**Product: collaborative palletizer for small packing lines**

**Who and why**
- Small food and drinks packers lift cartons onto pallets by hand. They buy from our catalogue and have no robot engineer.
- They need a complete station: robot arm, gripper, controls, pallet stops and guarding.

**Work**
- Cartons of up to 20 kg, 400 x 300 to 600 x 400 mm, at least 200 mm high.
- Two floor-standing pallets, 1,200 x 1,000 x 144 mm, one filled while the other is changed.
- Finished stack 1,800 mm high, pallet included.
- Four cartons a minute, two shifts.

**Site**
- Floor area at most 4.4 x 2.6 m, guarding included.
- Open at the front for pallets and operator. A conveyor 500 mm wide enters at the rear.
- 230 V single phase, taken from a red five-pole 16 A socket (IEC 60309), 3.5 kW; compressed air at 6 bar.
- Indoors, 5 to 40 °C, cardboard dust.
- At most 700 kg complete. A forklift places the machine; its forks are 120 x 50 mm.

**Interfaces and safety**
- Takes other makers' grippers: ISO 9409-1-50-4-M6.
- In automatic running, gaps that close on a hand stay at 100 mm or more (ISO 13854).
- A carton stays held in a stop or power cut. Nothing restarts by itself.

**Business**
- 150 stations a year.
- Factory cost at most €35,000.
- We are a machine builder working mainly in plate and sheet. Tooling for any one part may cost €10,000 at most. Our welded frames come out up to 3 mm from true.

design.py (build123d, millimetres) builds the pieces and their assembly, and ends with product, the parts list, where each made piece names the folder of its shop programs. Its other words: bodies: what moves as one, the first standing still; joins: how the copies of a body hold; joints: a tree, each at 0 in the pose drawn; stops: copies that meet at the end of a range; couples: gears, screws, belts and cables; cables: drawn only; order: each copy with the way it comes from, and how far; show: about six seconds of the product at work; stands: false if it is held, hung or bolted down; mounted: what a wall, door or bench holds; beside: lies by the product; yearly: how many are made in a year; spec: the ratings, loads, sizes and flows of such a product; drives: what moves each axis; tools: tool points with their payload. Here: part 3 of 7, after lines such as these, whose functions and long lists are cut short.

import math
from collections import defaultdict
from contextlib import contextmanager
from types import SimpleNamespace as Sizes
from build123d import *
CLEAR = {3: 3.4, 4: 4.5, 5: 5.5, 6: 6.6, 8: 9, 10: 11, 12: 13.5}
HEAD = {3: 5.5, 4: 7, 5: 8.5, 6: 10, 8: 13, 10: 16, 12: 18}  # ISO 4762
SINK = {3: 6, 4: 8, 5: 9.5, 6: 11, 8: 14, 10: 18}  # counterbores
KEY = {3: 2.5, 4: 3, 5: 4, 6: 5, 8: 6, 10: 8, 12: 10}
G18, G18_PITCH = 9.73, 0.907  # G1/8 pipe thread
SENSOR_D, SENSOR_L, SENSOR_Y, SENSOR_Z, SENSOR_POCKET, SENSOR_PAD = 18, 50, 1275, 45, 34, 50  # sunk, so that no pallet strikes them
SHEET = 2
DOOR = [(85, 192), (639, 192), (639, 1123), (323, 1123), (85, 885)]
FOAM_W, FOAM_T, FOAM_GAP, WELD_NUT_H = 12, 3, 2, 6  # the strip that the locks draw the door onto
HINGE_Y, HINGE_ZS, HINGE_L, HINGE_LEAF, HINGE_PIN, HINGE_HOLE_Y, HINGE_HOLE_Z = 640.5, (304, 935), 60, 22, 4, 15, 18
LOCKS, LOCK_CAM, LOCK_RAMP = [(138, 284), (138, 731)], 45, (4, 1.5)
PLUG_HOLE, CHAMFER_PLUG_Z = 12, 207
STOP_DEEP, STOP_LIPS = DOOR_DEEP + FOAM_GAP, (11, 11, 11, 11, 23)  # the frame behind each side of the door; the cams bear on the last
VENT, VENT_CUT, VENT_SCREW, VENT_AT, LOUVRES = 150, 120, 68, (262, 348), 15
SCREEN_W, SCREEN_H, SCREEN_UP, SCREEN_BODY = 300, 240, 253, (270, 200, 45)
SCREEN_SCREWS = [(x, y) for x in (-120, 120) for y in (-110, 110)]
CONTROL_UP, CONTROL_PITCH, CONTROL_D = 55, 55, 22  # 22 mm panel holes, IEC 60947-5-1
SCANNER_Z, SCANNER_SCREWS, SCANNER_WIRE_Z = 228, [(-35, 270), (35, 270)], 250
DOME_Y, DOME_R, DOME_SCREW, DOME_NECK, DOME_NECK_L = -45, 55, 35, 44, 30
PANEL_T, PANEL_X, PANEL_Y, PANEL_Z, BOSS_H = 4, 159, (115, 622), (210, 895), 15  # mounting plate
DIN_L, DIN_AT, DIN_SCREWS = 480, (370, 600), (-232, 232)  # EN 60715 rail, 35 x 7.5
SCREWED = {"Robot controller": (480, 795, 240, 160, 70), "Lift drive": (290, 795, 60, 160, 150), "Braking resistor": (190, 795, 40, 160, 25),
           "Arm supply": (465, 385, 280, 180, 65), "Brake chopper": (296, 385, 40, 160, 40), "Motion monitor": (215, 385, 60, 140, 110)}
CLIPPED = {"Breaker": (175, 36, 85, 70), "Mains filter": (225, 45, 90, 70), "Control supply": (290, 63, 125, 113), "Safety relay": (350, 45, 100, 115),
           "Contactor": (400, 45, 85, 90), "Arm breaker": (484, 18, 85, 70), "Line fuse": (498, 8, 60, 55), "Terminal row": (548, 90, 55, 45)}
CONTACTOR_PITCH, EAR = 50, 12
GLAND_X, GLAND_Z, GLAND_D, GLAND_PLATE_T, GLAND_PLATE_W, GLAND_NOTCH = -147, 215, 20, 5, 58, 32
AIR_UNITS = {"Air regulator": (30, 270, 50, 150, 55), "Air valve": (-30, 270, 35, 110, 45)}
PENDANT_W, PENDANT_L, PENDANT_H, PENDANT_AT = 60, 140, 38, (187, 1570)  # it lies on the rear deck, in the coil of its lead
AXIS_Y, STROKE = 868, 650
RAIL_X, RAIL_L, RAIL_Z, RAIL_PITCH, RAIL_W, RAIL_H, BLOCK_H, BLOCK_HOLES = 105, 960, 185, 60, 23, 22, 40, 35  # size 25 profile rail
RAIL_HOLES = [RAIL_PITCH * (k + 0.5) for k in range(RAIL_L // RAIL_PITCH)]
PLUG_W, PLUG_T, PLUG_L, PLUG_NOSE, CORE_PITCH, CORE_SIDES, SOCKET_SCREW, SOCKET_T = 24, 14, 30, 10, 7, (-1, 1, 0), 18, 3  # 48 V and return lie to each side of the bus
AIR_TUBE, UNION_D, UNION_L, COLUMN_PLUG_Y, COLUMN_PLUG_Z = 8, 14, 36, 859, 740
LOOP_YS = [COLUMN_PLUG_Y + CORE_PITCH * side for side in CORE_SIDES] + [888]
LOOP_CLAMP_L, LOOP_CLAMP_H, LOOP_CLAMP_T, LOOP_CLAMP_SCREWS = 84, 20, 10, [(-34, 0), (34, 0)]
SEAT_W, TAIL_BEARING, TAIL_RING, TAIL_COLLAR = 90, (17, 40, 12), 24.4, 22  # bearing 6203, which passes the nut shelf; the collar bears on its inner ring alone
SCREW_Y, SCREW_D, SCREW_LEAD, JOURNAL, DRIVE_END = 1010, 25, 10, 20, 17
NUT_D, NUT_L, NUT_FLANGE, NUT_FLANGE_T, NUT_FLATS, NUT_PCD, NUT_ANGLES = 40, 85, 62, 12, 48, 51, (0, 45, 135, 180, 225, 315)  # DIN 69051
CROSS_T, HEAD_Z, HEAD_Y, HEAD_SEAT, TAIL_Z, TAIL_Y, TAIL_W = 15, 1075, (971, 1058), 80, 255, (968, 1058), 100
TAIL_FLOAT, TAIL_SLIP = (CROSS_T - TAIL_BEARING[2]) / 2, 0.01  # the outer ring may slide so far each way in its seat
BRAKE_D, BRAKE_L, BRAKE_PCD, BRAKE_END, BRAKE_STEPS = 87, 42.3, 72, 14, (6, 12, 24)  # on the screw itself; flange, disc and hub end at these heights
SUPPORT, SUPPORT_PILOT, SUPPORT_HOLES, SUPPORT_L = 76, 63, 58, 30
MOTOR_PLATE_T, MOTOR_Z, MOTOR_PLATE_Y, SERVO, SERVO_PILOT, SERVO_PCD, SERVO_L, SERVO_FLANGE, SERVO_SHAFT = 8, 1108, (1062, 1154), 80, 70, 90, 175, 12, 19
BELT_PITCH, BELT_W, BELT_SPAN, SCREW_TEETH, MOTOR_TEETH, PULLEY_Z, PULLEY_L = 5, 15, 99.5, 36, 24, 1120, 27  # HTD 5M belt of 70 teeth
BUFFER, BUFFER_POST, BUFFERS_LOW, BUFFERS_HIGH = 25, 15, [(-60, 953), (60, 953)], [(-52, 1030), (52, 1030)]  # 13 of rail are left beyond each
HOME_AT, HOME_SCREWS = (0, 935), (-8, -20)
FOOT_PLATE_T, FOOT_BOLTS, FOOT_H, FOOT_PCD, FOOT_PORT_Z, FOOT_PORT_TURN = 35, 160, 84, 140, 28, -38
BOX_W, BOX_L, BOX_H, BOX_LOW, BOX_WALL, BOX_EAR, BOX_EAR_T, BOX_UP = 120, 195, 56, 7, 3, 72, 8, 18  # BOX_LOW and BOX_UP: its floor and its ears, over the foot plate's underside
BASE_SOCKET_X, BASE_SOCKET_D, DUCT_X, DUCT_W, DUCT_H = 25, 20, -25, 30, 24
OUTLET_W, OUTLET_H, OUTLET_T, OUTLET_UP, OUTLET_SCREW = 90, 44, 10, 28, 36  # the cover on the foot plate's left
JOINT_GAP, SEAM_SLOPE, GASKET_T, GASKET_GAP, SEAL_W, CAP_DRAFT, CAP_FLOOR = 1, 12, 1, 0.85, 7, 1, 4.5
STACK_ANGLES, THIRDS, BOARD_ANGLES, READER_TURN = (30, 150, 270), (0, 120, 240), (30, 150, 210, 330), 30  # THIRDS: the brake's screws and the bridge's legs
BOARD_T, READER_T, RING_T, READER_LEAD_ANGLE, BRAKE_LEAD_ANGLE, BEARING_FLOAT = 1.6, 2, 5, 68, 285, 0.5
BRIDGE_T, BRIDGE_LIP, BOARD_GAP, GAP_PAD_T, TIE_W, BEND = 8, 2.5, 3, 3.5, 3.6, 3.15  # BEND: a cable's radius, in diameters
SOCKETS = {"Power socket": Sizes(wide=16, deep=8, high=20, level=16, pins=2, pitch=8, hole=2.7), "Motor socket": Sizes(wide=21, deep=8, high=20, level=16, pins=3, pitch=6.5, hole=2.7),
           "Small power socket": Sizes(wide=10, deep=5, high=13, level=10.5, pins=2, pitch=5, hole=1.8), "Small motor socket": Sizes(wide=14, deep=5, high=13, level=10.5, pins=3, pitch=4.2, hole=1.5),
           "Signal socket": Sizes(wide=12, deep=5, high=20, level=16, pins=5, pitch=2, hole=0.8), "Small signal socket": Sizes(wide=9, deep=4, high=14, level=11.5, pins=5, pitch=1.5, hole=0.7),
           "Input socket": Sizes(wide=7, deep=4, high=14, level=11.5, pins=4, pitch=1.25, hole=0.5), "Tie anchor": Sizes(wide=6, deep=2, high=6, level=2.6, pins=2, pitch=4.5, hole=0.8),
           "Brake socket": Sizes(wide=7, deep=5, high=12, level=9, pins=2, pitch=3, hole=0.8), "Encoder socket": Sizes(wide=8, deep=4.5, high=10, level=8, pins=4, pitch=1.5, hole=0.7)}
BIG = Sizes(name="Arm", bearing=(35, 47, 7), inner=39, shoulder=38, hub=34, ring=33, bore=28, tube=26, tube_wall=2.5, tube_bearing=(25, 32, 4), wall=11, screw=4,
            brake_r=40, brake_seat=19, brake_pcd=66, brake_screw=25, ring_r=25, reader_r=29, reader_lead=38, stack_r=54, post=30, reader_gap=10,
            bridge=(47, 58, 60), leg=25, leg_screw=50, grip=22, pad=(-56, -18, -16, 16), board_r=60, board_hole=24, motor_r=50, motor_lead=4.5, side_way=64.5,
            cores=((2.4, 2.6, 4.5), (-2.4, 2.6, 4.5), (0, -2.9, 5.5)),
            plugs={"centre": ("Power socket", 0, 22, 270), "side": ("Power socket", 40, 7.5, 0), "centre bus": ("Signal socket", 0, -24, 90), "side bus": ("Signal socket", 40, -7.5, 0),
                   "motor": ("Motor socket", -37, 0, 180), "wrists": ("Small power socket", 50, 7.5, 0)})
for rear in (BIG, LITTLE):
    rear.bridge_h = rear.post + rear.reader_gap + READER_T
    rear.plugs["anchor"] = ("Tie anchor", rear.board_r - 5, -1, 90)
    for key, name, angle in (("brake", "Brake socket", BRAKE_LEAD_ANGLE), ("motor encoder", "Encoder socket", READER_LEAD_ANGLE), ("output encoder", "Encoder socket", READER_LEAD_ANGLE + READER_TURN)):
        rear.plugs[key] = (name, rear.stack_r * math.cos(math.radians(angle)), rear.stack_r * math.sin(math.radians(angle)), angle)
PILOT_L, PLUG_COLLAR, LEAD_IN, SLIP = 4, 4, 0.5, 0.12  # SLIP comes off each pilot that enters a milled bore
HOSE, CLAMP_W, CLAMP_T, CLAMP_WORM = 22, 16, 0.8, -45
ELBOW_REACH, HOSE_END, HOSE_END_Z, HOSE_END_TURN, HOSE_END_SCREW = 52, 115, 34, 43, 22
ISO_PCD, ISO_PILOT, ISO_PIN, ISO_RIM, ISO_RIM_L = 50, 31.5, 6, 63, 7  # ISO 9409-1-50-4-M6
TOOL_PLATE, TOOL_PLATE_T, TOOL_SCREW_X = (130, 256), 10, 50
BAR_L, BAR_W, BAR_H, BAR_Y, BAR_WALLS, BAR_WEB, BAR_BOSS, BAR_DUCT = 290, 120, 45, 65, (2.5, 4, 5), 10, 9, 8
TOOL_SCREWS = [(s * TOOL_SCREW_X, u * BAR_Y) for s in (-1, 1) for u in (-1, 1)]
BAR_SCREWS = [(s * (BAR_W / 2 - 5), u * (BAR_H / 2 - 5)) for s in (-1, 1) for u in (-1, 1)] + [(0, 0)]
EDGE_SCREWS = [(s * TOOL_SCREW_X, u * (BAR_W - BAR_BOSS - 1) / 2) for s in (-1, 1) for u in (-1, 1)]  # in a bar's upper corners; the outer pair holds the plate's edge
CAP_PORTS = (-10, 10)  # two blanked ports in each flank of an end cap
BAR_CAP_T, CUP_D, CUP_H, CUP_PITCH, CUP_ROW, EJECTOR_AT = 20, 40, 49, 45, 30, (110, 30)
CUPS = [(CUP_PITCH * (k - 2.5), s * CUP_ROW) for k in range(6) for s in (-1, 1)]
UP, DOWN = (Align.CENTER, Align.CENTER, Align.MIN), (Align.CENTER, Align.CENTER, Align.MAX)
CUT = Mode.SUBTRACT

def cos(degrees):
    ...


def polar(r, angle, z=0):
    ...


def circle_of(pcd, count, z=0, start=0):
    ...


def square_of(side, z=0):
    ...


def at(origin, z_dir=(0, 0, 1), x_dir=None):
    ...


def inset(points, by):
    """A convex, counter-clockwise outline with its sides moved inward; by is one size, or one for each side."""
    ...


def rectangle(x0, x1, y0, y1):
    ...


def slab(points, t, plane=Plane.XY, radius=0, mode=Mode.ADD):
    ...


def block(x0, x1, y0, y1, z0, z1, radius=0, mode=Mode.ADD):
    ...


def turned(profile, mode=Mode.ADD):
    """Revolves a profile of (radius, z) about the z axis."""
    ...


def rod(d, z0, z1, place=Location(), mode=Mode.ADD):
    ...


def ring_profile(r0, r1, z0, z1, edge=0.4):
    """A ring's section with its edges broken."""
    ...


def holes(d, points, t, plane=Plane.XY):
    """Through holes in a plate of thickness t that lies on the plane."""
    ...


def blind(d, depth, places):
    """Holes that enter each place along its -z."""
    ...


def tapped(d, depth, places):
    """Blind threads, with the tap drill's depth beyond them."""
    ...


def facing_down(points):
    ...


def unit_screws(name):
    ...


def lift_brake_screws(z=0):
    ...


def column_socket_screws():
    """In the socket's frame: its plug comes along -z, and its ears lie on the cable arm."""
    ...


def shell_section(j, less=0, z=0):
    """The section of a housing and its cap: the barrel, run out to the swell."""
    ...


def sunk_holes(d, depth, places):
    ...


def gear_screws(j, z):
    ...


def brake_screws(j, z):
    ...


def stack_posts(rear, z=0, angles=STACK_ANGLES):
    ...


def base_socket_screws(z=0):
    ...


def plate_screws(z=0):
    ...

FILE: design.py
def plate_edge_screws(z=0):
    return [(x, y + math.copysign(BAR_Y, y), z) for x, y in EDGE_SCREWS]


def make_tool_plate():
    x, y = TOOL_PLATE[0] / 2, TOOL_PLATE[1] / 2
    with BuildPart() as plate:
        slab([(-x, -y), (x, -y), (x, -50), (42, -30), (42, 30), (x, 50), (x, y), (-x, y), (-x, 50), (-42, 30), (-42, -30), (-x, -50)], TOOL_PLATE_T, radius=8)
        rod(ISO_PILOT + 0.4, 0, TOOL_PLATE_T, mode=CUT)
        sunk_holes(6, TOOL_PLATE_T, facing_down(plate_screws()))
        holes(ISO_PIN, [(ISO_PCD / 2, 0)], TOOL_PLATE_T)
        holes(CLEAR[6], TOOL_SCREWS, TOOL_PLATE_T)
        holes(CLEAR[4], plate_edge_screws(), TOOL_PLATE_T)
    return plate.part


def bar_chambers():
    """The vacuum duct, low over both rows of cups and rising to the ejector, and the three dead chambers round it."""
    side, top, bottom = BAR_WALLS
    w, h, b = BAR_W / 2, BAR_H / 2, BAR_BOSS
    floor, roof, far, near = bottom - h, h - top, CUP_ROW + BAR_DUCT, CUP_ROW - BAR_DUCT
    shelf = floor + BAR_DUCT + side
    duct = [(-far, floor), (far, floor), (far, roof), (near, roof), (near, floor + BAR_DUCT), (-far, floor + BAR_DUCT)]
    flank = [(far + side, floor), (w - b, floor), (w - b, b - h), (w - side, b - h), (w - side, h - b), (w - b, h - b), (w - b, roof)]
    wide = [(-y, z) for y, z in flank + [(BAR_WEB / 2, roof), (BAR_WEB / 2, shelf), (far + side, shelf)]]
    return [duct, flank + [(far + side, roof)], rectangle(BAR_WEB / 2, near - side, shelf, roof), wide]


def bar_outline():
    w, h = BAR_W / 2, BAR_H / 2
    upper = [(w, h - BAR_BOSS), (w - 1, h - BAR_BOSS), (w - 1, h - 6), (w, h - 6), (w, h - 1), (w - 1, h)]
    flank = [(y, -z) for y, z in upper[::-1]] + upper  # with two grooves along it
    return flank + [(-y, z) for y, z in flank[::-1]]


def make_suction_bar():
    start = Plane.YZ.offset(-BAR_L / 2)
    with BuildPart() as bar:
        slab(bar_outline(), BAR_L, start)
        for chamber in bar_chambers():
            slab(chamber, BAR_L, start, mode=CUT)
        blind(G18, BAR_WALLS[2], facing_down([(x, y, -BAR_H / 2) for x, y in CUPS]))
        blind(G18, BAR_WALLS[1], [(*EJECTOR_AT, BAR_H / 2)])
        tapped(6, 12, [(s * TOOL_SCREW_X, 0, BAR_H / 2) for s in (-1, 1)])
        blind(4, BAR_BOSS, on_face(EDGE_SCREWS, BAR_H / 2))
        tapped(4, 12, [at((s * BAR_L / 2, y, z), (s, 0, 0)) for s in (-1, 1) for y, z in BAR_SCREWS])
    return bar.part


def cap_ports():
    return [at((s * BAR_W / 2, z, BAR_CAP_T / 2), (s, 0, 0)) for s in (-1, 1) for z in CAP_PORTS]


def make_bar_cap():
    with BuildPart() as cap:
        block(-BAR_W / 2, BAR_W / 2, -BAR_H / 2, BAR_H / 2, 0, BAR_CAP_T, radius=2)
        holes(CLEAR[4], BAR_SCREWS, BAR_CAP_T)
        tapped(4, 12, cap_ports())
    return cap.part


def make_bar_gasket():
    with BuildPart() as gasket:
        block(-BAR_W / 2, BAR_W / 2, -BAR_H / 2, BAR_H / 2, 0, GASKET_T, radius=2)
        holes(CLEAR[4], BAR_SCREWS, GASKET_T)
    return gasket.part


# ---------------------------------------------------------------- bought: fasteners

def hexagon(flats, z0, z1, mode=Mode.ADD):
    with BuildSketch(Plane.XY.offset(z0)) as section:
        RegularPolygon(flats / 2, 6, major_radius=False)
    extrude(section.sketch, amount=z1 - z0, mode=mode)


def solid_of(profile):
    with BuildPart() as piece:
        turned(profile)
    return piece.part


def plain_ring(bore, outside, z0, z1):
    return solid_of(rectangle(bore / 2, outside / 2, z0, z1))


def screw_tip(d, length):
    return [(0, -length), (0.4 * d, -length), (d / 2, 0.1 * d - length)]


def make_cap_screw(d, length):
    with BuildPart() as screw:
        turned(screw_tip(d, length) + [(d / 2, 0), (HEAD[d] / 2, 0), (HEAD[d] / 2, 0.9 * d), (0.45 * HEAD[d], d), (0, d)])
        hexagon(KEY[d], 0.45 * d, d, CUT)
    return screw.part


def make_sunk_screw(d, length):
    with BuildPart() as screw:
        turned(screw_tip(d, length) + [(d / 2, -0.62 * d), (1.12 * d, 0), (0, 0)])
        hexagon(0.6 * d, -0.45 * d, 0, CUT)
    return screw.part


def make_set_screw(d, length):
    with BuildPart() as screw:
        turned(screw_tip(d, length) + [(d / 2, 0), (0, 0)])
        hexagon(d / 2, -0.4 * length, 0, CUT)
    return screw.part


def standoff_threads(d, length):
    """Lengths of the male and the female thread."""
    return max(6, 1.5 * d), min(2 * d, length - 2)


def make_standoff(d, length):
    male, female = standoff_threads(d, length)
    with BuildPart() as post:
        hexagon(HEAD[d], 0, length)
        rod(d, -male, 0)
        rod(d, length - female, length, mode=CUT)
    return post.part


def make_dowel(d, length):
    return solid_of(screw_tip(d, 0) + [(d / 2, length - 0.1 * d), (0.4 * d, length), (0, length)])


def make_drive_key(wide, high, length):
    """DIN 6885 AB, along x from the middle of its round end; its chamfer leads it into the socket's keyway."""
    with BuildPart() as key:
        block(0, length - wide / 2, -wide / 2, wide / 2, 0, high)
        rod(wide, 0, high)
        chamfer(key.edges().group_by(Axis.Z)[0], LEAD_IN)
    return key.part


def make_weld_boss():
    return plain_ring(6, 18, 0, BOSS_H)


def make_weld_nut():
    return solid_of([(2, 0), (7, 0), (7, 1.5), (4, 1.5), (4, WELD_NUT_H), (2, WELD_NUT_H)])


def make_washer():
    return plain_ring(6.4, 12, 0, 1.6)


def make_nyloc_nut():
    with BuildPart() as nut:
        hexagon(10, 0, 5.2)
        turned([(0, 5.2), (4.7, 5.2), (4, 7), (0, 7)])
        rod(6, 0, 7, mode=CUT)
    return nut.part


def make_serrated_washer():
    return plain_ring(6.4, 11, 0, 0.7)


def make_earth_lug():
    with BuildPart() as lug:
        rod(12, 0, 1)
        block(-16, 0, -2.5, 2.5, 0, 1)
        rod(5, 12, 22, at((0, 0, 2.5), (-1, 0, 0)))
        rod(6.4, 0, 1, mode=CUT)
    return lug.part


def make_grommet(hole, t, bore=5.2):
    r = hole / 2
    return solid_of([(bore / 2, -t - 1.5), (r - 0.2, -t - 1.5), (r + min(0.06 * hole, 1.2), -t), (r, -t), (r, 0), (r + 2.5, 0), (r + 2, 1.5), (bore / 2, 1.5)])


# ---------------------------------------------------------------- bought: in the joints

def gear_race(j, play):
    """The output's crossed roller bearing, then the flexspline's cup."""
    r, middle, back = j.out_d / 2 + play, j.output_z + 0.4 * j.out_z, j.output_z + 0.65 * j.out_z + play
    return [(r, middle - 3 - play), (r + 3, middle - play), (r + 3, middle + play), (r, middle + 3 + play), (r, back), (1.27 * j.size + play, back)]


def make_reducer_housing(j):
    top, low, r = j.flange_z + j.depth, j.output_z + 3, j.body / 2
    with BuildPart() as case:
        turned([(j.out_d / 2 + 0.05, low), *gear_race(j, 0.05), (1.27 * j.size + 0.05, top - 4), (j.in_d / 2 + 0.05, top - 4), (j.in_d / 2 + 0.05, top), (r - 0.5, top), (r, top - 0.5),
                (r, j.flange_z), (j.od / 2, j.flange_z), (j.od / 2, j.flange_z - j.flange), (r, j.flange_z - j.flange), (r, low)])
        blind(CLEAR[j.screw], j.flange, gear_screws(j, j.flange_z))
    return case.part


def output_threads(j):
    return facing_down(circle_of(j.out_pcd, j.out_count, j.output_z))


def make_reducer_output(j):
    cup, rim, floor = 1.27 * j.size, j.flange_z + j.depth - 5, j.output_z + 0.65 * j.out_z
    with BuildPart() as output:
        turned([(j.shaft / 2 + 0.05, j.output_z), (j.out_d / 2 - 0.4, j.output_z), (j.out_d / 2, j.output_z + 0.4), *gear_race(j, 0), (cup, rim), (cup - 1, rim), (cup - 1, floor), (j.shaft / 2 + 0.05, floor)])
        blind(j.out_screw, 1.75 * j.out_screw, output_threads(j))
    return output.part


def make_reducer_input(j):
    cam, rim = 1.27 * j.size - 1.05, j.flange_z + j.depth - 4.05
    with BuildPart() as shaft:
        turned([(j.bore / 2, j.output_z + 1), (j.shaft / 2, j.output_z + 1), (j.shaft / 2, rim - 0.35 * j.depth), (cam, rim - 0.35 * j.depth), (cam, rim), (j.in_d / 2, rim), (j.in_d / 2, j.input_z - 0.4), (j.in_d / 2 - 0.4, j.input_z), (j.bore / 2, j.input_z)])
        blind(j.in_screw, 8, circle_of(j.in_pcd, 6, j.input_z))
    return shaft.part


def make_stator(j):
    bore, r, z0, z1 = j.gap_d / 2 + 0.6, j.stator / 2, j.stack_z, j.stack_z + j.stack
    winding = [(r - 2.8, 0), (r - 2.8, j.winding - 1.5), (r - 4, j.winding), (bore + 2, j.winding), (bore + 1, j.winding - 1.5), (bore + 1, 0)]
    return solid_of([(r, z0), (r, z1 - 0.4), (r - 0.4, z1), *[(x, z1 + z) for x, z in winding], (bore, z1), (bore, z0), *[(x, z0 - z) for x, z in winding[::-1]]])


def make_rotor(j):
    return solid_of(ring_profile(j.rotor / 2, j.gap_d / 2, j.stack_z - 2, j.stack_z + j.stack + 2))


def make_inner_ring(bore, over, width):
    return solid_of(ring_profile(bore / 2, over / 2, 0, width, 0.3))


def make_outer_ring(over, outside, width):
    r = outside / 2
    return solid_of([(over / 2 + 0.25, 0), (r - 0.3, 0), (r, 0.3), (r, width - 0.3), (r - 0.3, width), (over / 2 + 0.25, width)])


def brake_disc(j, play):
    hub, disc = j.rear.inner / 2 - 0.25 + 8 * play, j.rear.brake_pcd / 2 - j.rear.screw - 0.5 + play
    return [(hub, 0), (hub, 3 - play), (disc, 3 - play), (disc, 5.5 + play), (hub, 5.5 + play), (hub, j.brake_h)]


def make_brake_coil(j):
    rear, screws = j.rear, brake_screws(j, j.brake_h)
    with BuildPart() as coil:
        turned(brake_disc(j, 0.1) + [(rear.brake_r, j.brake_h), (rear.brake_r, 0)])
        blind(CLEAR[rear.screw], j.brake_h, screws)
        blind(SINK[rear.screw], j.brake_h - rear.brake_seat, screws)
    return coil.part


def make_brake_hub(j):
    return solid_of(brake_disc(j, 0) + [(j.rear.hub / 2, j.brake_h), (j.rear.hub / 2, 0)])


def make_encoder_ring(rear, bore):
    return solid_of(ring_profile(bore / 2, rear.ring_r, -0.5 - RING_T, -0.5))

def make_encoder_reader(rear):
    with BuildPart() as reader:
        with BuildSketch():
            Circle(rear.reader_r)
            with PolarLocations(rear.stack_r / 2, 3, STACK_ANGLES[0]):
                SlotCenterToCenter(rear.stack_r, 2 * rear.screw + 1)
            with PolarLocations(rear.reader_lead / 2, 1, READER_LEAD_ANGLE):
                SlotCenterToCenter(rear.reader_lead, 2 * rear.screw)
            Circle(rear.tube / 2 + 1.5, mode=CUT)
        extrude(amount=READER_T)
        holes(rear.screw + 0.2, stack_posts(rear), READER_T)
    return reader.part


def make_lip_seal(j):
    lip, r = j.spigot / 2 - 0.3, j.seal / 2 + 0.15  # its free sizes
    return solid_of([(lip + 1, 0), (r, 0), (r, SEAL_W - 0.5), (r - 0.5, SEAL_W), (r - 2, SEAL_W), (r - 2, 2), (lip + 2, 2), (lip + 2, 5), (lip + 1, 5), (lip, 4), (lip, 3)])


def make_board_socket(name):
    """With its keyed plug in it; the leads leave along x."""
    s = SOCKETS[name]
    x, y = s.deep / 2, s.wide / 2
    with BuildPart() as plug:
        slab([(-x, -y), (x - 1.5, -y), (x, 1.5 - y), (x, y), (-x, y)], s.high / 2)
        block(-x, x, -y, y, s.high / 2, s.high, radius=1)
    return plug.part


def make_board_spacer(rear):
    return plain_ring(rear.screw + 0.3, rear.screw + 3.4, -BOARD_GAP, 0)


def make_gap_pad(rear):
    with BuildPart() as pad:
        block(*rear.pad, 0, GAP_PAD_T, radius=2)
    return pad.part


def make_cable_grip(rear):
    """Split rubber, pushed into the bridge round the three cables: their twist ends here, short of the plugs."""
    r, low = rear.grip / 2, rear.tube_bearing[2] + 1.2 - BRIDGE_T
    with BuildPart() as grip:
        turned([(0, low), (r - 0.3, low), (r + 0.15, low + 0.5), (r + 0.15, 0), (r + 0.75, 0), (r + 0.75, BOARD_GAP), (0, BOARD_GAP)])
        for x, y, d in rear.cores:
            rod(d, low, BOARD_GAP, Pos(x, y), CUT)
    return grip.part


ANCHOR_EYE, TIE_BAND = 3, 1.2


def make_tie_anchor():
    """A staple, soldered through the board near its edge."""
    s = SOCKETS["Tie anchor"]
    with BuildPart() as staple:
        block(-s.deep / 2, s.deep / 2, -s.wide / 2, s.wide / 2, 0, s.high)
        block(-s.deep, s.deep, -ANCHOR_EYE / 2, ANCHOR_EYE / 2, 0, s.level + TIE_W / 2, mode=CUT)
    return staple.part


def tie_loop(rear):
    """Through the anchor's eye, and round the three leads where they turn down over the board's edge."""
    (_, x, y, _), (offset, _, core), bus = rear.plugs["anchor"], rear.cores[0], rear.cores[2][2]
    eye, near, far = x + ANCHOR_EYE / 2, rear.side_way - bus / 2 - 1, rear.side_way + bus / 2
    low, high = rear.plugs["side bus"][2] - bus / 2, rear.plugs["side"][2] + offset + core / 2
    return [(eye, y - 1.5), (near, low), (far, low), (far, high), (near, high), (eye, y + 1.5)]


def make_cable_tie(rear):
    """It lies on top of the board, in reach once the cap is off."""
    loop = tie_loop(rear)
    x, y = loop[3]
    with BuildPart() as tie:
        slab(inset(loop, -TIE_BAND), TIE_W, Plane.XY.offset(-TIE_W / 2), TIE_BAND)
        block(x - 5, x - 0.5, y, y + 4, -TIE_W / 2, TIE_W / 2)
        slab(loop, TIE_W, Plane.XY.offset(-TIE_W / 2), mode=CUT)
    return tie.part


# ---------------------------------------------------------------- bought: lift

BLOCK_L, BLOCK_W, BLOCK_GAP = 84, 48, 5.5


def rail_section(play):
    w, waist, h = RAIL_W / 2 + play, 8.3 + play, RAIL_H + play
    half = [(w, 0), (w, 7), (waist, 10), (waist, 14), (w, 17), (w, h - 2), (w - 2, h)]
    return half + [(-y, z) for y, z in half[::-1]]


def make_rail():
    with BuildPart() as rail:
        slab(rail_section(0), RAIL_L, Plane.YZ)
        blind(7, RAIL_H, [(x, 0, RAIL_H) for x in RAIL_HOLES])
        blind(SINK[6], 9, [(x, 0, RAIL_H) for x in RAIL_HOLES])
    return rail.part


def make_carriage():
    with BuildPart() as carriage:
        block(-BLOCK_L / 2, BLOCK_L / 2, 0.5 - BLOCK_W / 2, BLOCK_W / 2 - 0.5, BLOCK_GAP, BLOCK_H - 1)
        block(-29, 29, -BLOCK_W / 2, BLOCK_W / 2, BLOCK_GAP, BLOCK_H)
        slab(rail_section(0.04), BLOCK_L, Plane.YZ.offset(-BLOCK_L / 2), mode=CUT)
        blind(6, 8, square_of(BLOCK_HOLES, BLOCK_H))
    return carriage.part


LOCK_NUT_Z, SHAFT_TOP = HEAD_Z + SUPPORT_L, PULLEY_Z + PULLEY_L


KEY_Z, BRAKE_KEY_Z, KEY_L, KEYS = PULLEY_Z + 4, TAIL_Z - 25, 20, {BRAKE_END: (5, 3), DRIVE_END: (5, 3), SERVO_SHAFT: (6, 3.5)}  # DIN 6885: width, and depth in the shaft


def keyway(d, z=KEY_Z):
    wide, sunk = KEYS[d]
    block(d / 2 - sunk, d, -wide / 2, wide / 2, z, z + KEY_L, mode=CUT)


def keyed_bore(d, z0, z1):
    wide, sunk = KEYS[d]
    rod(d, z0, z1, mode=CUT)
    block(0, d / 2 + wide - sunk + 0.3, -wide / 2, wide / 2, z0, z1, mode=CUT)


def make_key(d):
    wide, sunk = KEYS[d]
    with BuildPart() as key:
        block(d / 2 - sunk, d / 2 - sunk + wide, -wide / 2, wide / 2, 0, KEY_L)
    return key.part


def make_ball_screw():
    low, collar, end, tail = TAIL_Z + CROSS_T + 2, TAIL_Z + CROSS_T - TAIL_FLOAT, BRAKE_KEY_Z - 3, TAIL_BEARING[0] / 2  # the tail journal is ground k5
    with BuildPart() as screw:
        turned([(0, end), (BRAKE_END / 2 - 1, end), (BRAKE_END / 2, end + 1), (BRAKE_END / 2, TAIL_Z), (tail - 1, TAIL_Z), (tail, TAIL_Z + 1), (tail, collar),
                (TAIL_COLLAR / 2, collar), (TAIL_COLLAR / 2, low), (SCREW_D / 2, low), (SCREW_D / 2, HEAD_Z), (JOURNAL / 2, HEAD_Z), (JOURNAL / 2, PULLEY_Z), (DRIVE_END / 2, PULLEY_Z), (DRIVE_END / 2, SHAFT_TOP), (0, SHAFT_TOP)])
        keyway(DRIVE_END)
        keyway(BRAKE_END, BRAKE_KEY_Z)
    return screw.part


def lift_brake_disc(play):
    """It hangs from its mounting face, z = 0."""
    flange, disc, hub = BRAKE_STEPS
    return [(31 + 10 * play, play - flange), (31 + 10 * play, -disc - play), (12 + 10 * play, -disc - play), (12 + 10 * play, -hub)]


def make_lift_brake_coil():
    r, hub = BRAKE_D / 2, lift_brake_disc(0.05)
    with BuildPart() as coil:
        turned([(hub[-1][0], 0), (hub[-1][0], hub[0][1]), *hub, (hub[-1][0], -BRAKE_L), (r - 1, -BRAKE_L), (r, 1 - BRAKE_L), (r, 0)])
        blind(4.3, BRAKE_L, lift_brake_screws())
    return coil.part


def make_lift_brake_hub():
    flange, _, hub = BRAKE_STEPS
    with BuildPart() as disc:
        turned([(0, -flange), *lift_brake_disc(0), (0, -hub)])
        keyed_bore(BRAKE_END, -hub, -flange)
    return disc.part


def make_ball_nut():
    with BuildPart() as nut:
        rod(NUT_FLANGE, 0, NUT_FLANGE_T)
        block(-NUT_FLANGE, NUT_FLANGE, -NUT_FLATS / 2, NUT_FLATS / 2, 0, NUT_FLANGE_T, mode=Mode.INTERSECT)
        rod(NUT_D, NUT_FLANGE_T - NUT_L, 0)
        rod(SCREW_D + 0.08, NUT_FLANGE_T - NUT_L, NUT_FLANGE_T, mode=CUT)
        holes(CLEAR[6], [polar(NUT_PCD / 2, a) for a in NUT_ANGLES], NUT_FLANGE_T)
    return nut.part


def support_race(play):
    return [(15 + play, 0), (15 + play, 8 - play), (18 + play, 8 - play), (18 + play, SUPPORT_L - 8 + play), (15 + play, SUPPORT_L - 8 + play), (15 + play, SUPPORT_L)]


def make_support_housing():
    with BuildPart() as unit:
        block(-SUPPORT / 2, SUPPORT / 2, -SUPPORT / 2, SUPPORT / 2, CROSS_T, SUPPORT_L, radius=6)
        rod(SUPPORT_PILOT, 0, CROSS_T)
        turned([(0, 0), *support_race(0.04), (0, SUPPORT_L)], CUT)
        holes(CLEAR[6], square_of(SUPPORT_HOLES), SUPPORT_L)
    return unit.part


def make_support_rings():
    return solid_of([(JOURNAL / 2, 0), *support_race(0), (JOURNAL / 2, SUPPORT_L)])


def make_lock_nut():
    with BuildPart() as nut:
        turned([(JOURNAL / 2, 0), (14.5, 0), (16, 1.5), (16, 10), (JOURNAL / 2, 10)])
        with PolarLocations(16, 4):
            Box(4, 4, 10, align=UP, mode=CUT)
    return nut.part


def servo_bore(play):
    r = SERVO_SHAFT / 2 + play
    return [(0, -110 - play), (r, -110 - play), (r, -100 - play), (22 + play, -100 - play), (22 + play, play - 25), (r, play - 25)]


def make_servo_case():
    w = SERVO / 2
    with BuildPart() as case:
        block(-w, w, -w, w, -SERVO_FLANGE, 0, radius=4)
        slab([(s * a, u * b) for s, u, flip in ((1, 1, 1), (-1, 1, -1), (-1, -1, 1), (1, -1, -1)) for a, b in ((w, w - 26), (w - 26, w))[::flip]], SERVO_L - SERVO_FLANGE, Plane.XY.offset(-SERVO_L))
        rod(SERVO_PILOT, 0, 3)
        turned(servo_bore(0.05) + [(SERVO_SHAFT / 2 + 0.05, 3), (0, 3)], CUT)
        blind(CLEAR[6], SERVO_FLANGE, circle_of(SERVO_PCD, 4, start=45))
    return case.part


def make_servo_shaft():
    with BuildPart() as shaft:
        turned([(r, MOTOR_Z + z) for r, z in servo_bore(0)] + [(SERVO_SHAFT / 2, SHAFT_TOP), (0, SHAFT_TOP)])
        keyway(SERVO_SHAFT)
    return shaft.part


PULLEY_HUB, BELT_BACK, BELT_LAND, BELT_TOOTH = 7, 1.2, 0.6, [(0.6, 1.9), (1.4, 0)]
PITCH_R = {teeth: teeth * BELT_PITCH / math.tau for teeth in (SCREW_TEETH, MOTOR_TEETH)}
BELT_LEAN = math.degrees(math.asin((PITCH_R[SCREW_TEETH] - PITCH_R[MOTOR_TEETH]) / BELT_SPAN))
BELT_RUN = BELT_SPAN * cos(BELT_LEAN)
BELT_ENDS = (BELT_RUN, BELT_RUN + PITCH_R[MOTOR_TEETH] * math.radians(180 - 2 * BELT_LEAN), 2 * BELT_RUN + PITCH_R[MOTOR_TEETH] * math.radians(180 - 2 * BELT_LEAN))


def pulley_screw(bore):
    return at((0, bore / 2 + 5, PULLEY_HUB / 2), (0, 1, 0))


def make_pulley(teeth, bore):
    tip = PITCH_R[teeth] - BELT_LAND
    with BuildSketch() as groove:
        Polygon((-2.2, -1), (0.3, -1.75), (0.3, 1.75), (-2.2, 1), align=None)
    with BuildPart() as wheel:
        with BuildSketch(Plane.XY.offset(PULLEY_HUB)):
            Circle(tip)
            with PolarLocations(tip, teeth):
                add(groove.sketch, mode=CUT)
        extrude(amount=PULLEY_L - PULLEY_HUB)
        for z in (PULLEY_HUB, PULLEY_L - 1.5):
            rod(2 * tip + 5, z, z + 1.5)
        rod(bore + 12, 0, PULLEY_HUB)
        keyed_bore(bore, 0, PULLEY_L)
        rod(4, -6, 2, pulley_screw(bore), CUT)
    return wheel.part


def pulley_angle(teeth, s):
    """Where on a pulley the belt lies, s along its loop."""
    start, angle = (BELT_ENDS[0], 90 - BELT_LEAN) if teeth == MOTOR_TEETH else (BELT_ENDS[2], BELT_LEAN - 90)
    return angle - math.degrees((s - start) / PITCH_R[teeth])


def belt_point(s, out):
    big, small = PITCH_R[SCREW_TEETH] + out, PITCH_R[MOTOR_TEETH] + out
    if s < BELT_ENDS[0]:
        return Vector(polar(big, 90 - BELT_LEAN)) + Vector(polar(s, -BELT_LEAN))
    if s < BELT_ENDS[1]:
        return Vector(BELT_SPAN, 0) + Vector(polar(small, pulley_angle(MOTOR_TEETH, s)))
    if s < BELT_ENDS[2]:
        return Vector(BELT_SPAN, 0) + Vector(polar(small, BELT_LEAN - 90)) - Vector(polar(s - BELT_ENDS[1], BELT_LEAN))
    return Vector(polar(big, pulley_angle(SCREW_TEETH, s)))


def make_belt():
    tooth = [(-u, deep) for u, deep in BELT_TOOTH[::-1]] + BELT_TOOTH
    a, b, c, d = (belt_point(s, BELT_BACK) for s in (0, *BELT_ENDS))
    with BuildPart() as belt:
        with BuildSketch():
            with BuildLine():
                Line(a, b)
                ThreePointArc(b, (BELT_SPAN + PITCH_R[MOTOR_TEETH] + BELT_BACK, 0), c)
                Line(c, d)
                ThreePointArc(d, (-PITCH_R[SCREW_TEETH] - BELT_BACK, 0), a)
            make_face()
            Polygon(*[belt_point((k + 0.5) * BELT_PITCH + u, -BELT_LAND - deep) for k in range(70) for u, deep in tooth][::-1], align=None, mode=CUT)
        extrude(amount=BELT_W, dir=(0, 0, 1))
    return belt.part


def make_buffer():
    return solid_of(screw_tip(6, 10) + [(3, 0), (BUFFER / 2, 0), (BUFFER / 2, BUFFER - 2), (BUFFER / 2 - 2, BUFFER), (0, BUFFER)])


def make_home_sensor():
    with BuildPart() as sensor:
        block(-9, 9, -25, 6, 0, 6, radius=2)
        block(-9, 9, -3, 6, 0, 40, radius=2)
        holes(CLEAR[3], [(0, y) for y in HOME_SCREWS], 6)
    return sensor.part


# ---------------------------------------------------------------- bought: cabinet fittings; z is outward from the sheet's face

BEZEL_T, GLASS, BARREL_L, CONTACTS_L = 7, (250, 185), 14, 45


def make_screen_case():
    with BuildPart() as case:
        block(-SCREEN_W / 2, SCREEN_W / 2, -SCREEN_H / 2, SCREEN_H / 2, 0, BEZEL_T, radius=6)
        chamfer(case.edges().group_by(Axis.Z)[-1], 1.5)
        block(-GLASS[0] / 2, GLASS[0] / 2, -GLASS[1] / 2, GLASS[1] / 2, BEZEL_T - 3, BEZEL_T, mode=CUT)
        block(-SCREEN_BODY[0] / 2, SCREEN_BODY[0] / 2, -SCREEN_BODY[1] / 2, SCREEN_BODY[1] / 2, -SCREEN_BODY[2], 0, radius=3)
        blind(4, 5.5, facing_down([(x, y, 0) for x, y in SCREEN_SCREWS]))
    return case.part


def make_screen_glass():
    with BuildPart() as glass:
        block(1.5 - GLASS[0] / 2, GLASS[0] / 2 - 1.5, 1.5 - GLASS[1] / 2, GLASS[1] / 2 - 1.5, BEZEL_T - 3, BEZEL_T - 1)
    return glass.part


def on_barrel(head, z=0):
    """A head's profile on the threaded barrel of a 22 mm control."""
    return [(0, -BARREL_L), (CONTROL_D / 2, -BARREL_L), (CONTROL_D / 2, z)] + [(r, z + h) for r, h in head]


def make_contact_block():
    with BuildPart() as contacts:
        rod(30, -BARREL_L - 2, -SHEET)
        block(-10, 10, -15, 15, -CONTACTS_L, -BARREL_L - 1, radius=2)
        rod(CONTROL_D, -BARREL_L - 0.5, 0, mode=CUT)
    return contacts.part


def make_steel_button():
    return solid_of(on_barrel([(12.5, 0), (12.5, 1.5), (11, 3), (9, 3), (9, 2), (8, 2), (8, 3.5), (0, 4)]))


def make_reset_collar():
    return solid_of(on_barrel([(14.5, 0), (14.5, 9), (13.5, 11), (11.5, 11), (11.5, 6), (0, 6)]))


def make_reset_button():
    return solid_of([(0, 6), (11.5, 6), (11.5, 12), (10, 13), (0, 13.5)])


def make_key_switch():
    with BuildPart() as switch:
        turned(on_barrel([(14.5, 0), (14.5, 10), (13, 13), (0, 13)]))
        slab([(-4, 12), (4, 12), (4, 16), (12, 21), (12, 34), (7, 39), (-7, 39), (-12, 34), (-12, 21), (-4, 16)], 4, Plane.XZ.offset(-2))
        holes(5, [(0, 33)], 4, Plane.XZ.offset(-2))
    return switch.part


def make_spare_keys():
    """Two keys on a split ring, whose tie goes through the bow of the key in the switch and lies over the desk's edge. In the switch's frame; as one."""
    key = [(-3, 3), (3, 3), (10, -3), (10, -15), (4, -20), (4, -45), (0, -49), (-2, -43), (-4, -39), (-2, -34), (-4, -29), (-4, -20), (-10, -15), (-10, -3)]
    ring = Plane(Pos(0, -CONTROL_UP - 4, 1) * Rot(45, 0, 0) * Pos(0, -12))
    with BuildPart() as keys:
        slab([(-CONTROL_UP - 6, 0.5), (-CONTROL_UP - 3, 0.5), (-4, 31), (4, 31), (4, 41.5), (-4, 41.5)], 2, Plane.YZ.offset(-1))
        slab([(-CONTROL_UP, 4.2), (-4.3, 32.2), (3, 32.2), (3, 40.3), (-3.6, 40.3)], 2, Plane.YZ.offset(-1), mode=CUT)
        with Locations(ring.location):
            Torus(12, 1)
        for turn, z in ((-10, -1.5), (12, 0.5)):
            slab(key, 2, Plane(ring.location * Pos(0, -12, z) * Rot(0, 0, turn)))
    return keys.part


def make_stop_disc():
    return plain_ring(CONTROL_D + 0.3, 60, 0, 1)


STOP_PLUNGER = [(7, 15), (7, 9), (9, 9), (9, 5), (0, 5)]


def make_stop_collar():
    return solid_of(on_barrel([(15, 0), (15, 12), (12, 15), *STOP_PLUNGER], 1))


def make_stop_mushroom():
    return solid_of([*[(r, z + 1) for r, z in STOP_PLUNGER[::-1]], (10, 16), (10, 23), (20, 25), (20, 33), (18, 36), (10, 38), (0, 38.5)])


def make_legend(wide, high):
    with BuildPart() as plate:
        block(-wide / 2, wide / 2, -high / 2, high / 2, 0, 1, radius=1.5)
    return plate.part


def make_isolator_plate():
    with BuildPart() as plate:
        block(-34, 34, -34, 34, 0, 12, radius=5)
        rod(CONTROL_D, -BARREL_L, 0)
    return plate.part


def make_isolator_knob():
    with BuildPart() as knob:
        turned([(0, 12), (32, 12), (32, 22), (30, 25), (0, 25)])
        slab([(-30, 24), (30, 24), (27, 42), (-27, 42)], 12, Plane.XZ.offset(-6), radius=3)
    return knob.part


def make_isolator_switch():
    with BuildPart() as switch:
        block(-26, 26, -30, 30, -62, -SHEET, radius=3)
        rod(CONTROL_D, -BARREL_L - 0.5, 0, mode=CUT)
    return switch.part


def make_lamp_base():
    return solid_of(on_barrel([(25, 0), (25, 22), (0, 22)]))


def dome(r, z0, z1):
    with BuildPart() as cover:
        with BuildSketch(Plane.XZ):
            with BuildLine():
                Polyline((0, z1 + r), (0, z0), (r, z0), (r, z1))
                RadiusArc((r, z1), (0, z1 + r), -r)
            make_face()
        revolve(axis=Axis.Z)
    return cover.part


def make_lamp_dome():
    return dome(21, 22, 23)


def dome_threads():
    return facing_down([(s * DOME_SCREW, 0, 0) for s in (-1, 1)])


def make_camera_dome():
    with BuildPart() as camera:
        add(dome(DOME_R, 0, 16))
        rod(DOME_NECK, -DOME_NECK_L, 0)
        chamfer(camera.edges().group_by(Axis.Z)[0], 3)
        blind(4, 8, dome_threads())
    return camera.part


def scanner_plan(z0, z1, less=0):
    """Square at the back, round at the front."""
    with BuildSketch(Plane.XY.offset(z0)) as plan:
        Polygon((less - 51, 0), (less - 51, -92), (-30, less - 112), (30, less - 112), (51 - less, -92), (51 - less, 0), align=None)
        fillet(plan.vertices().filter_by(lambda v: v.Y < -1), 25)
    extrude(plan.sketch, amount=z1 - z0)


def scanner_threads():
    return [at((x, 0, z - SCANNER_Z), (0, 1, 0)) for x, z in SCANNER_SCREWS]


SCANNER_PLUG, SCANNER_PANE = (-60, 60, -40, 0, 10, 34), (-24, 24, -120, -110, 34, 66)


def make_scanner_inset(box):
    with BuildPart() as piece:
        scanner_plan(10, 66)
        block(*box, mode=Mode.INTERSECT)
    return piece.part


def make_scanner_body():
    with BuildPart() as body:
        scanner_plan(10, 66)
        block(-36, 36, -120, -98, 0, 70, mode=CUT)
        block(*SCANNER_PLUG, mode=CUT)
        blind(5, 10, scanner_threads())
    return body.part


def make_scanner_display():
    with BuildPart() as display:
        scanner_plan(10, 66)
        block(-36, 36, -120, -98, 0, 70, mode=Mode.INTERSECT)
        block(*SCANNER_PANE, mode=CUT)
    return display.part


def make_scanner_cover(z0, z1):
    with BuildPart() as cover:
        scanner_plan(z0, z1)
    return cover.part


def make_scanner_window():
    return solid_of([(0, 76), (49, 76), (49, 84), (42, 90), (47, 140), (47, 149), (44, 152), (0, 152)])


def vent_threads():
    return facing_down(square_of(2 * VENT_SCREW))


def make_vent_grille():
    with BuildPart() as grille:
        block(-VENT / 2, VENT / 2, -VENT / 2, VENT / 2, 0, 8, radius=5)
        chamfer(grille.edges().group_by(Axis.Z)[-1], 2)
        with BuildSketch():
            with GridLocations(0, VENT_CUT / LOUVRES, 1, LOUVRES):
                Rectangle(VENT_CUT, 4)
        extrude(amount=8, mode=CUT)
        block(VENT_CUT / 2 - 14, VENT_CUT / 2 + 8, 3 - VENT / 2, 10 - VENT_CUT / 2, 0, 10, radius=2)  # the latch of its filter
        blind(4, 6, vent_threads())
    return grille.part


def make_fan():
    """Frame, hub and blades as one."""
    w = VENT_CUT / 2 - 0.5
    with BuildPart() as fan:
        block(-w, w, -w, w, -38, 0, radius=5)
        rod(2 * w - 5, -38, 0, mode=CUT)
        rod(50, -38, -4)
        with Locations((0, 0, -20)):
            with PolarLocations(40, 7):
                Box(37, 26, 1.5, rotation=(40, 0, 0))
    return fan.part


def hinge_screws(side):
    return [(side * HINGE_HOLE_Y, u * HINGE_HOLE_Z, HINGE_PIN) for u in (-1, 1)]


def make_hinge_leaf(side):
    """The pin lies along y, HINGE_PIN above the sheet; the frame's leaf (side 1) has the outer knuckles and the pin."""
    pin, knuckle = at((0, 0, HINGE_PIN), (0, 1, 0)), HINGE_L / 6
    with BuildPart() as leaf:
        block(side * 0.05, side * (HINGE_LEAF + 1), -HINGE_L / 2, HINGE_L / 2, 0, HINGE_PIN)
        rod(2 * HINGE_PIN + 0.4, -HINGE_L / 2, HINGE_L / 2, pin, CUT)
        for y0, y1 in ([(-HINGE_L / 2, -knuckle - 0.1), (knuckle + 0.1, HINGE_L / 2)] if side > 0 else [(-knuckle, knuckle)]):
            rod(2 * HINGE_PIN - 0.2, y0, y1, pin)
            block(0, side * 2 * HINGE_PIN, y0, y1, 0.5, HINGE_PIN)
        rod(HINGE_PIN + (0 if side > 0 else 0.08), -HINGE_L / 2, HINGE_L / 2, pin, Mode.ADD if side > 0 else CUT)
        blind(CLEAR[4], HINGE_PIN, hinge_screws(side))
        with Locations(*hinge_screws(side)):
            Cone(2, 4.5, 2.5, align=DOWN, mode=CUT)
    return leaf.part


LOCK_GRIP = STOP_DEEP + SHEET


def make_door_seal():
    with BuildPart() as strip:
        slab(inset(DOOR, -1), FOAM_T, Plane.XY.offset(STOP_DEEP - FOAM_T))
        slab(inset(DOOR, FOAM_W - 1), STOP_DEEP, mode=CUT)
    return strip.part


def make_lock_barrel():
    return solid_of([(6.55, 0.1 - LOCK_GRIP), (CONTROL_D / 2, 0.1 - LOCK_GRIP), (CONTROL_D / 2, 0), (14, 0), (14, 2), (12, 4.5), (8.05, 4.5), (8.05, 0), (6.55, 0)])


def make_lock_nut_ring():
    with BuildPart() as nut:
        hexagon(27, -SHEET - 5, -SHEET)
        rod(CONTROL_D, -SHEET - 5, 0, mode=CUT)
    return nut.part


def make_lock_plug():
    with BuildPart() as plug:
        turned([(0, -LOCK_GRIP), (6.5, -LOCK_GRIP), (6.5, 0.05), (8, 0.05), (8, 4), (0, 4)])
        block(-4, 4, -4, 4, -LOCK_GRIP - 2.5, -LOCK_GRIP)
        block(-1, 1, -5, 5, -4, 4, mode=CUT)
        rod(6, -LOCK_GRIP - 2.5, 8 - LOCK_GRIP, mode=CUT)
    return plug.part


def make_lock_cam():
    """Its ramped edge draws the door onto the seal."""
    with BuildPart() as cam:
        block(-9, LOCK_CAM, -9, 9, -LOCK_GRIP - 3, -LOCK_GRIP, radius=5)
        face = cam.faces().sort_by(Axis.Z)[-1]
        chamfer(face.edges(), *LOCK_RAMP, reference=face)
        block(-4.05, 4.05, -4.05, 4.05, -LOCK_GRIP - 3, -LOCK_GRIP, mode=CUT)
    return cam.part


def make_hole_plug():
    """Hollow, with a barb behind the sheet."""
    r = PLUG_HOLE / 2 - 0.1
    return solid_of([(0, 0), (r - 0.9, 0), (r - 0.9, -7), (r - 0.3, -7), (r + 0.45, -SHEET - 0.6), (r + 0.45, -SHEET - 0.1), (r, -SHEET - 0.1), (r, 0), (9, 0), (8.5, 1.5), (0, 2.5)])


def make_gland(d, cable):
    r = d / 2
    with BuildPart() as fitting:
        hexagon(d + 4, 0, 5)
        turned([(0, -r), (r, -r), (r, 7), (r + 1.5, 7), (r + 1.5, d - 2), (r - 2, d + 4), (0, d + 4)])
        rod(cable, -r, d + 4, mode=CUT)
    return fitting.part


def make_gland_nut():
    with BuildPart() as nut:
        hexagon(GLAND_D + 4, -GLAND_PLATE_T - 5, -GLAND_PLATE_T)
        rod(GLAND_D, -GLAND_PLATE_T - 5, 0, mode=CUT)
    return nut.part


def make_mains_plug():
    """IEC 60309, 16 A, red, of which L1, N and earth are wired; its pins are left off."""
    return solid_of([(0, 0), (10, 0), (14, 20), (26, 30), (30, 34), (30, 46), (26, 50), (26, 80), (30, 84), (30, 92), (22, 92), (22, 128), (20, 128), (20, 96), (0, 96)])


def make_pendant_case():
    with BuildPart() as case:
        block(-PENDANT_W / 2, PENDANT_W / 2, -PENDANT_L / 2, PENDANT_L / 2, 0, PENDANT_H, radius=10)
        fillet(case.edges().group_by(Axis.Z)[-1], 4)
        rod(14, 0, 20, at((0, -PENDANT_L / 2, PENDANT_H / 2), (0, -1, 0)))
    return case.part


def make_pendant_stop():
    return solid_of([(0, 0), (8, 0), (8, 6), (14, 8), (14, 13), (11, 16), (0, 17)])


def make_pendant_keys():
    """Start, the choice of axis, and jog to either side."""
    with BuildPart() as keys:
        block(-20, 20, -20, 20, 0, 1, radius=4)
        for place in square_of(20):
            rod(14, 0, 3, Pos(place))
    return keys.part


def make_enabling_key():
    with BuildPart() as key:
        block(-30, 30, -9, 9, 0, 7, radius=4)
        fillet(key.edges().group_by(Axis.Z)[-1], 2)
    return key.part


def make_air_coupling():
    return solid_of([(2.5, 0), (7, 0), (9, 3), (9, 22), (6, 22), (6, 30), (4.5, 32), (6, 34), (5, 42), (2.5, 42)])


def make_pallet_sensor():
    with BuildPart() as sensor:
        rod(SENSOR_D, -SENSOR_L, 6)
        hexagon(24, 0, 4)
    return sensor.part


DIN_W, DIN_H = 35, 7.5


def make_din_rail():
    half = [(13.5, 0), (13.5, DIN_H - 1), (DIN_W / 2, DIN_H - 1), (DIN_W / 2, DIN_H), (12.5, DIN_H), (12.5, 1)]
    with BuildPart() as rail:
        slab(half + [(-y, z) for y, z in half[::-1]], DIN_L, Plane.YZ.offset(-DIN_L / 2))
        holes(CLEAR[4], [(x, 0) for x in DIN_SCREWS], 1)
    return rail.part


def make_clipped_unit(name):
    _, wide, high, deep = CLIPPED[name]
    hook = [(DIN_W / 2 - 0.6, 3), (DIN_W / 2 - 0.6, DIN_H - 1), (DIN_W / 2, DIN_H - 1), (DIN_W / 2, DIN_H)]
    with BuildPart() as unit:
        block(-wide / 2, wide / 2, -high / 2, high / 2, 3, deep - 12)
        block(-wide / 2, wide / 2, -22.5, 22.5, deep - 12, deep)
        slab(hook + [(-y, z) for y, z in hook[::-1]], wide, Plane.YZ.offset(-wide / 2), mode=CUT)
    return unit.part


def make_screwed_unit(name):
    _, _, wide, high, deep = (SCREWED | AIR_UNITS)[name]
    with BuildPart() as unit:
        block(-wide / 2, wide / 2, -high / 2, high / 2, 0, deep, radius=2)
        block(-wide / 2, wide / 2, -high / 2 - EAR, high / 2 + EAR, 0, 3, radius=2)
        holes(CLEAR[4], unit_screws(name), 3)
    return unit.part


# ---------------------------------------------------------------- bought: hose fittings and tool

def box_screws():
    return [(s * BOX_EAR, 0, BOX_EAR_T) for s in (-1, 1)]


def make_connector_box():
    """The hood over the base plug and the air union; it draws off to the rear. Its apron shuts the duct's mouth."""
    w, low, t = BOX_W / 2, BOX_LOW - BOX_UP, BOX_WALL
    with BuildPart() as box:
        block(-w, w, low, low + BOX_H, 0, BOX_L, radius=5)
        block(-BOX_EAR - 9, BOX_EAR + 9, -7, 7, 0, BOX_EAR_T, radius=3)
        block(10 - w, w - 10, 0.5 - BOX_UP, low, 0, t)
        block(t - w, w - t, low + t, low + BOX_H - t, t, BOX_L - t, 3, CUT)
        block(10 - w, w - 10, low + t, FOOT_PLATE_T - BOX_UP - t, 0, t, mode=CUT)
        block(10 - w, 0, low - 0.5, low + t, 0, SOCKET_T + 0.5, mode=CUT)
        holes(CLEAR[5], box_screws(), BOX_EAR_T)
    return box.part


def plug_nose(play=0):
    """One corner is cut off, as its key."""
    x, y = 7.5 + play, 4 + play
    return [(-x, -y), (x, -y), (x, y - 2), (x - 2, y), (-x, y)]


def make_loop_plug():
    with BuildPart() as plug:
        block(-PLUG_W / 2, PLUG_W / 2, -PLUG_T / 2, PLUG_T / 2, 0, PLUG_L, radius=3)
        slab(plug_nose(), PLUG_NOSE, Plane.XY.offset(-PLUG_NOSE))
    return plug.part


def make_base_socket():
    with BuildPart() as fitting:
        block(-SOCKET_SCREW - 5, SOCKET_SCREW + 5, -BASE_SOCKET_D / 2 - 1, BASE_SOCKET_D / 2 + 1, 0, SOCKET_T, radius=3)
        rod(BASE_SOCKET_D - 0.4, SOCKET_T - PLUG_L, 0)
        slab(plug_nose(0.1), PLUG_NOSE, Plane.XY.offset(SOCKET_T - PLUG_NOSE), mode=CUT)
        blind(CLEAR[4], SOCKET_T, base_socket_screws(SOCKET_T))
    return fitting.part


def make_column_socket():
    with BuildPart() as fitting:
        block(-PLUG_W / 2, PLUG_W / 2, -LOOP_CLAMP_T, PLUG_T / 2, -PLUG_L, 0)
        block(-SOCKET_SCREW - 5, SOCKET_SCREW + 5, -LOOP_CLAMP_T, SOCKET_T - LOOP_CLAMP_T, -PLUG_L / 2 - 6, 6 - PLUG_L / 2)
        slab(plug_nose(0.1), PLUG_NOSE, Plane.XY.offset(-PLUG_NOSE), mode=CUT)
        blind(CLEAR[4], SOCKET_T, column_socket_screws())
    return fitting.part


def make_air_union():
    """With a release ring at each end."""
    r, bore = UNION_D / 2, AIR_TUBE / 2
    return solid_of([(bore, 0), (r - 1, 0), (r - 1, 3), (r, 3), (r, UNION_L - 3), (r - 1, UNION_L - 3), (r - 1, UNION_L), (bore, UNION_L)])


def make_loop_clamp():
    """One half, with the cables' middles on z = 0."""
    with BuildPart() as half:
        block(-LOOP_CLAMP_L / 2, LOOP_CLAMP_L / 2, -LOOP_CLAMP_H / 2, LOOP_CLAMP_H / 2, 0, LOOP_CLAMP_T, radius=2)
        for y, d in zip(LOOP_YS, [core[2] for core in BIG.cores] + [AIR_TUBE]):
            rod(d - 0.2, -LOOP_CLAMP_H, LOOP_CLAMP_H, at((y - AXIS_Y, 0, 0), (0, 1, 0)), CUT)
        holes(CLEAR[5], LOOP_CLAMP_SCREWS, LOOP_CLAMP_T)
    return half.part


def outlet_screws():
    return [(s * OUTLET_SCREW, 0, OUTLET_T - 4.5) for s in (-1, 1)]


def make_outlet_cover():
    with BuildPart() as cover:
        block(-OUTLET_W / 2, OUTLET_W / 2, -OUTLET_H / 2, OUTLET_H / 2, 0, OUTLET_T, radius=3)
        chamfer(cover.edges().group_by(Axis.Z)[-1], 1)
        block(7 - OUTLET_SCREW, OUTLET_SCREW - 7, 3 - OUTLET_H / 2, 3, 0, OUTLET_T - 3, 2, CUT)
        holes(CLEAR[4], outlet_screws(), OUTLET_T)
        blind(SINK[4], 4.5, on_face(outlet_screws(), OUTLET_T))
    return cover.part


ELBOW_OUT = at((0, 30, ELBOW_REACH), (0, 1, 0))


def make_hose_elbow():
    with BuildPart() as elbow:
        rod(16, -12, 0)
        hexagon(24, 0, 10)
        rod(HOSE + 4, 10, ELBOW_REACH + HOSE / 2 + 4)
        rod(HOSE + 2, -30, 0, ELBOW_OUT)
        rod(HOSE + 8, -12, 0, ELBOW_OUT)
        rod(9, -12, ELBOW_REACH + 6, mode=CUT)
        rod(8, -30, 0, ELBOW_OUT, CUT)
    return elbow.part

def band_loop(tube):
    """Round the tube, and over the hose holder's foot."""
    way = Sizes(r=tube / 2, swell=3, swell_r=14)
    with BuildPart() as loop:
        extrude(shell_section(way, -CLAMP_T, -CLAMP_W / 2), amount=CLAMP_W)
        extrude(shell_section(way, 0, -CLAMP_W / 2), amount=CLAMP_W, mode=CUT)
        mirror(about=Plane.YZ, mode=Mode.REPLACE)
    return loop.part


def make_band_clamp(tube):
    with BuildPart() as clamp:
        add(band_loop(tube))
        rod(10, -11, 11, Rot(0, 0, CLAMP_WORM) * at((tube / 2 + 5.5, 0, 0), (0, 1, 0)))
    return clamp.part


def make_hose_holder(link):
    tube, x = link.tube, link.tube / 2 + link.hose_off
    with BuildPart() as holder:
        with BuildSketch(Plane.XY.offset(-CLAMP_W)):
            Polygon((tube / 2 - 8, -20), (x, -14), (x, 14), (tube / 2 - 8, 20), align=None)
            with Locations((x, 0)):
                Circle(HOSE / 2 + 6)
                Circle(HOSE / 2 + 0.5, mode=CUT)
            Circle(tube / 2, mode=CUT)
        extrude(amount=2 * CLAMP_W)
        add(band_loop(tube), mode=CUT)
    return holder.part


HOSE_END_PORTS = [(70, s * 7, -26) for s in (-1, 1)]


def hose_end_screws(x):
    return [at((x, s * HOSE_END_SCREW, 0), (-1, 0, 0)) for s in (-1, 1)]
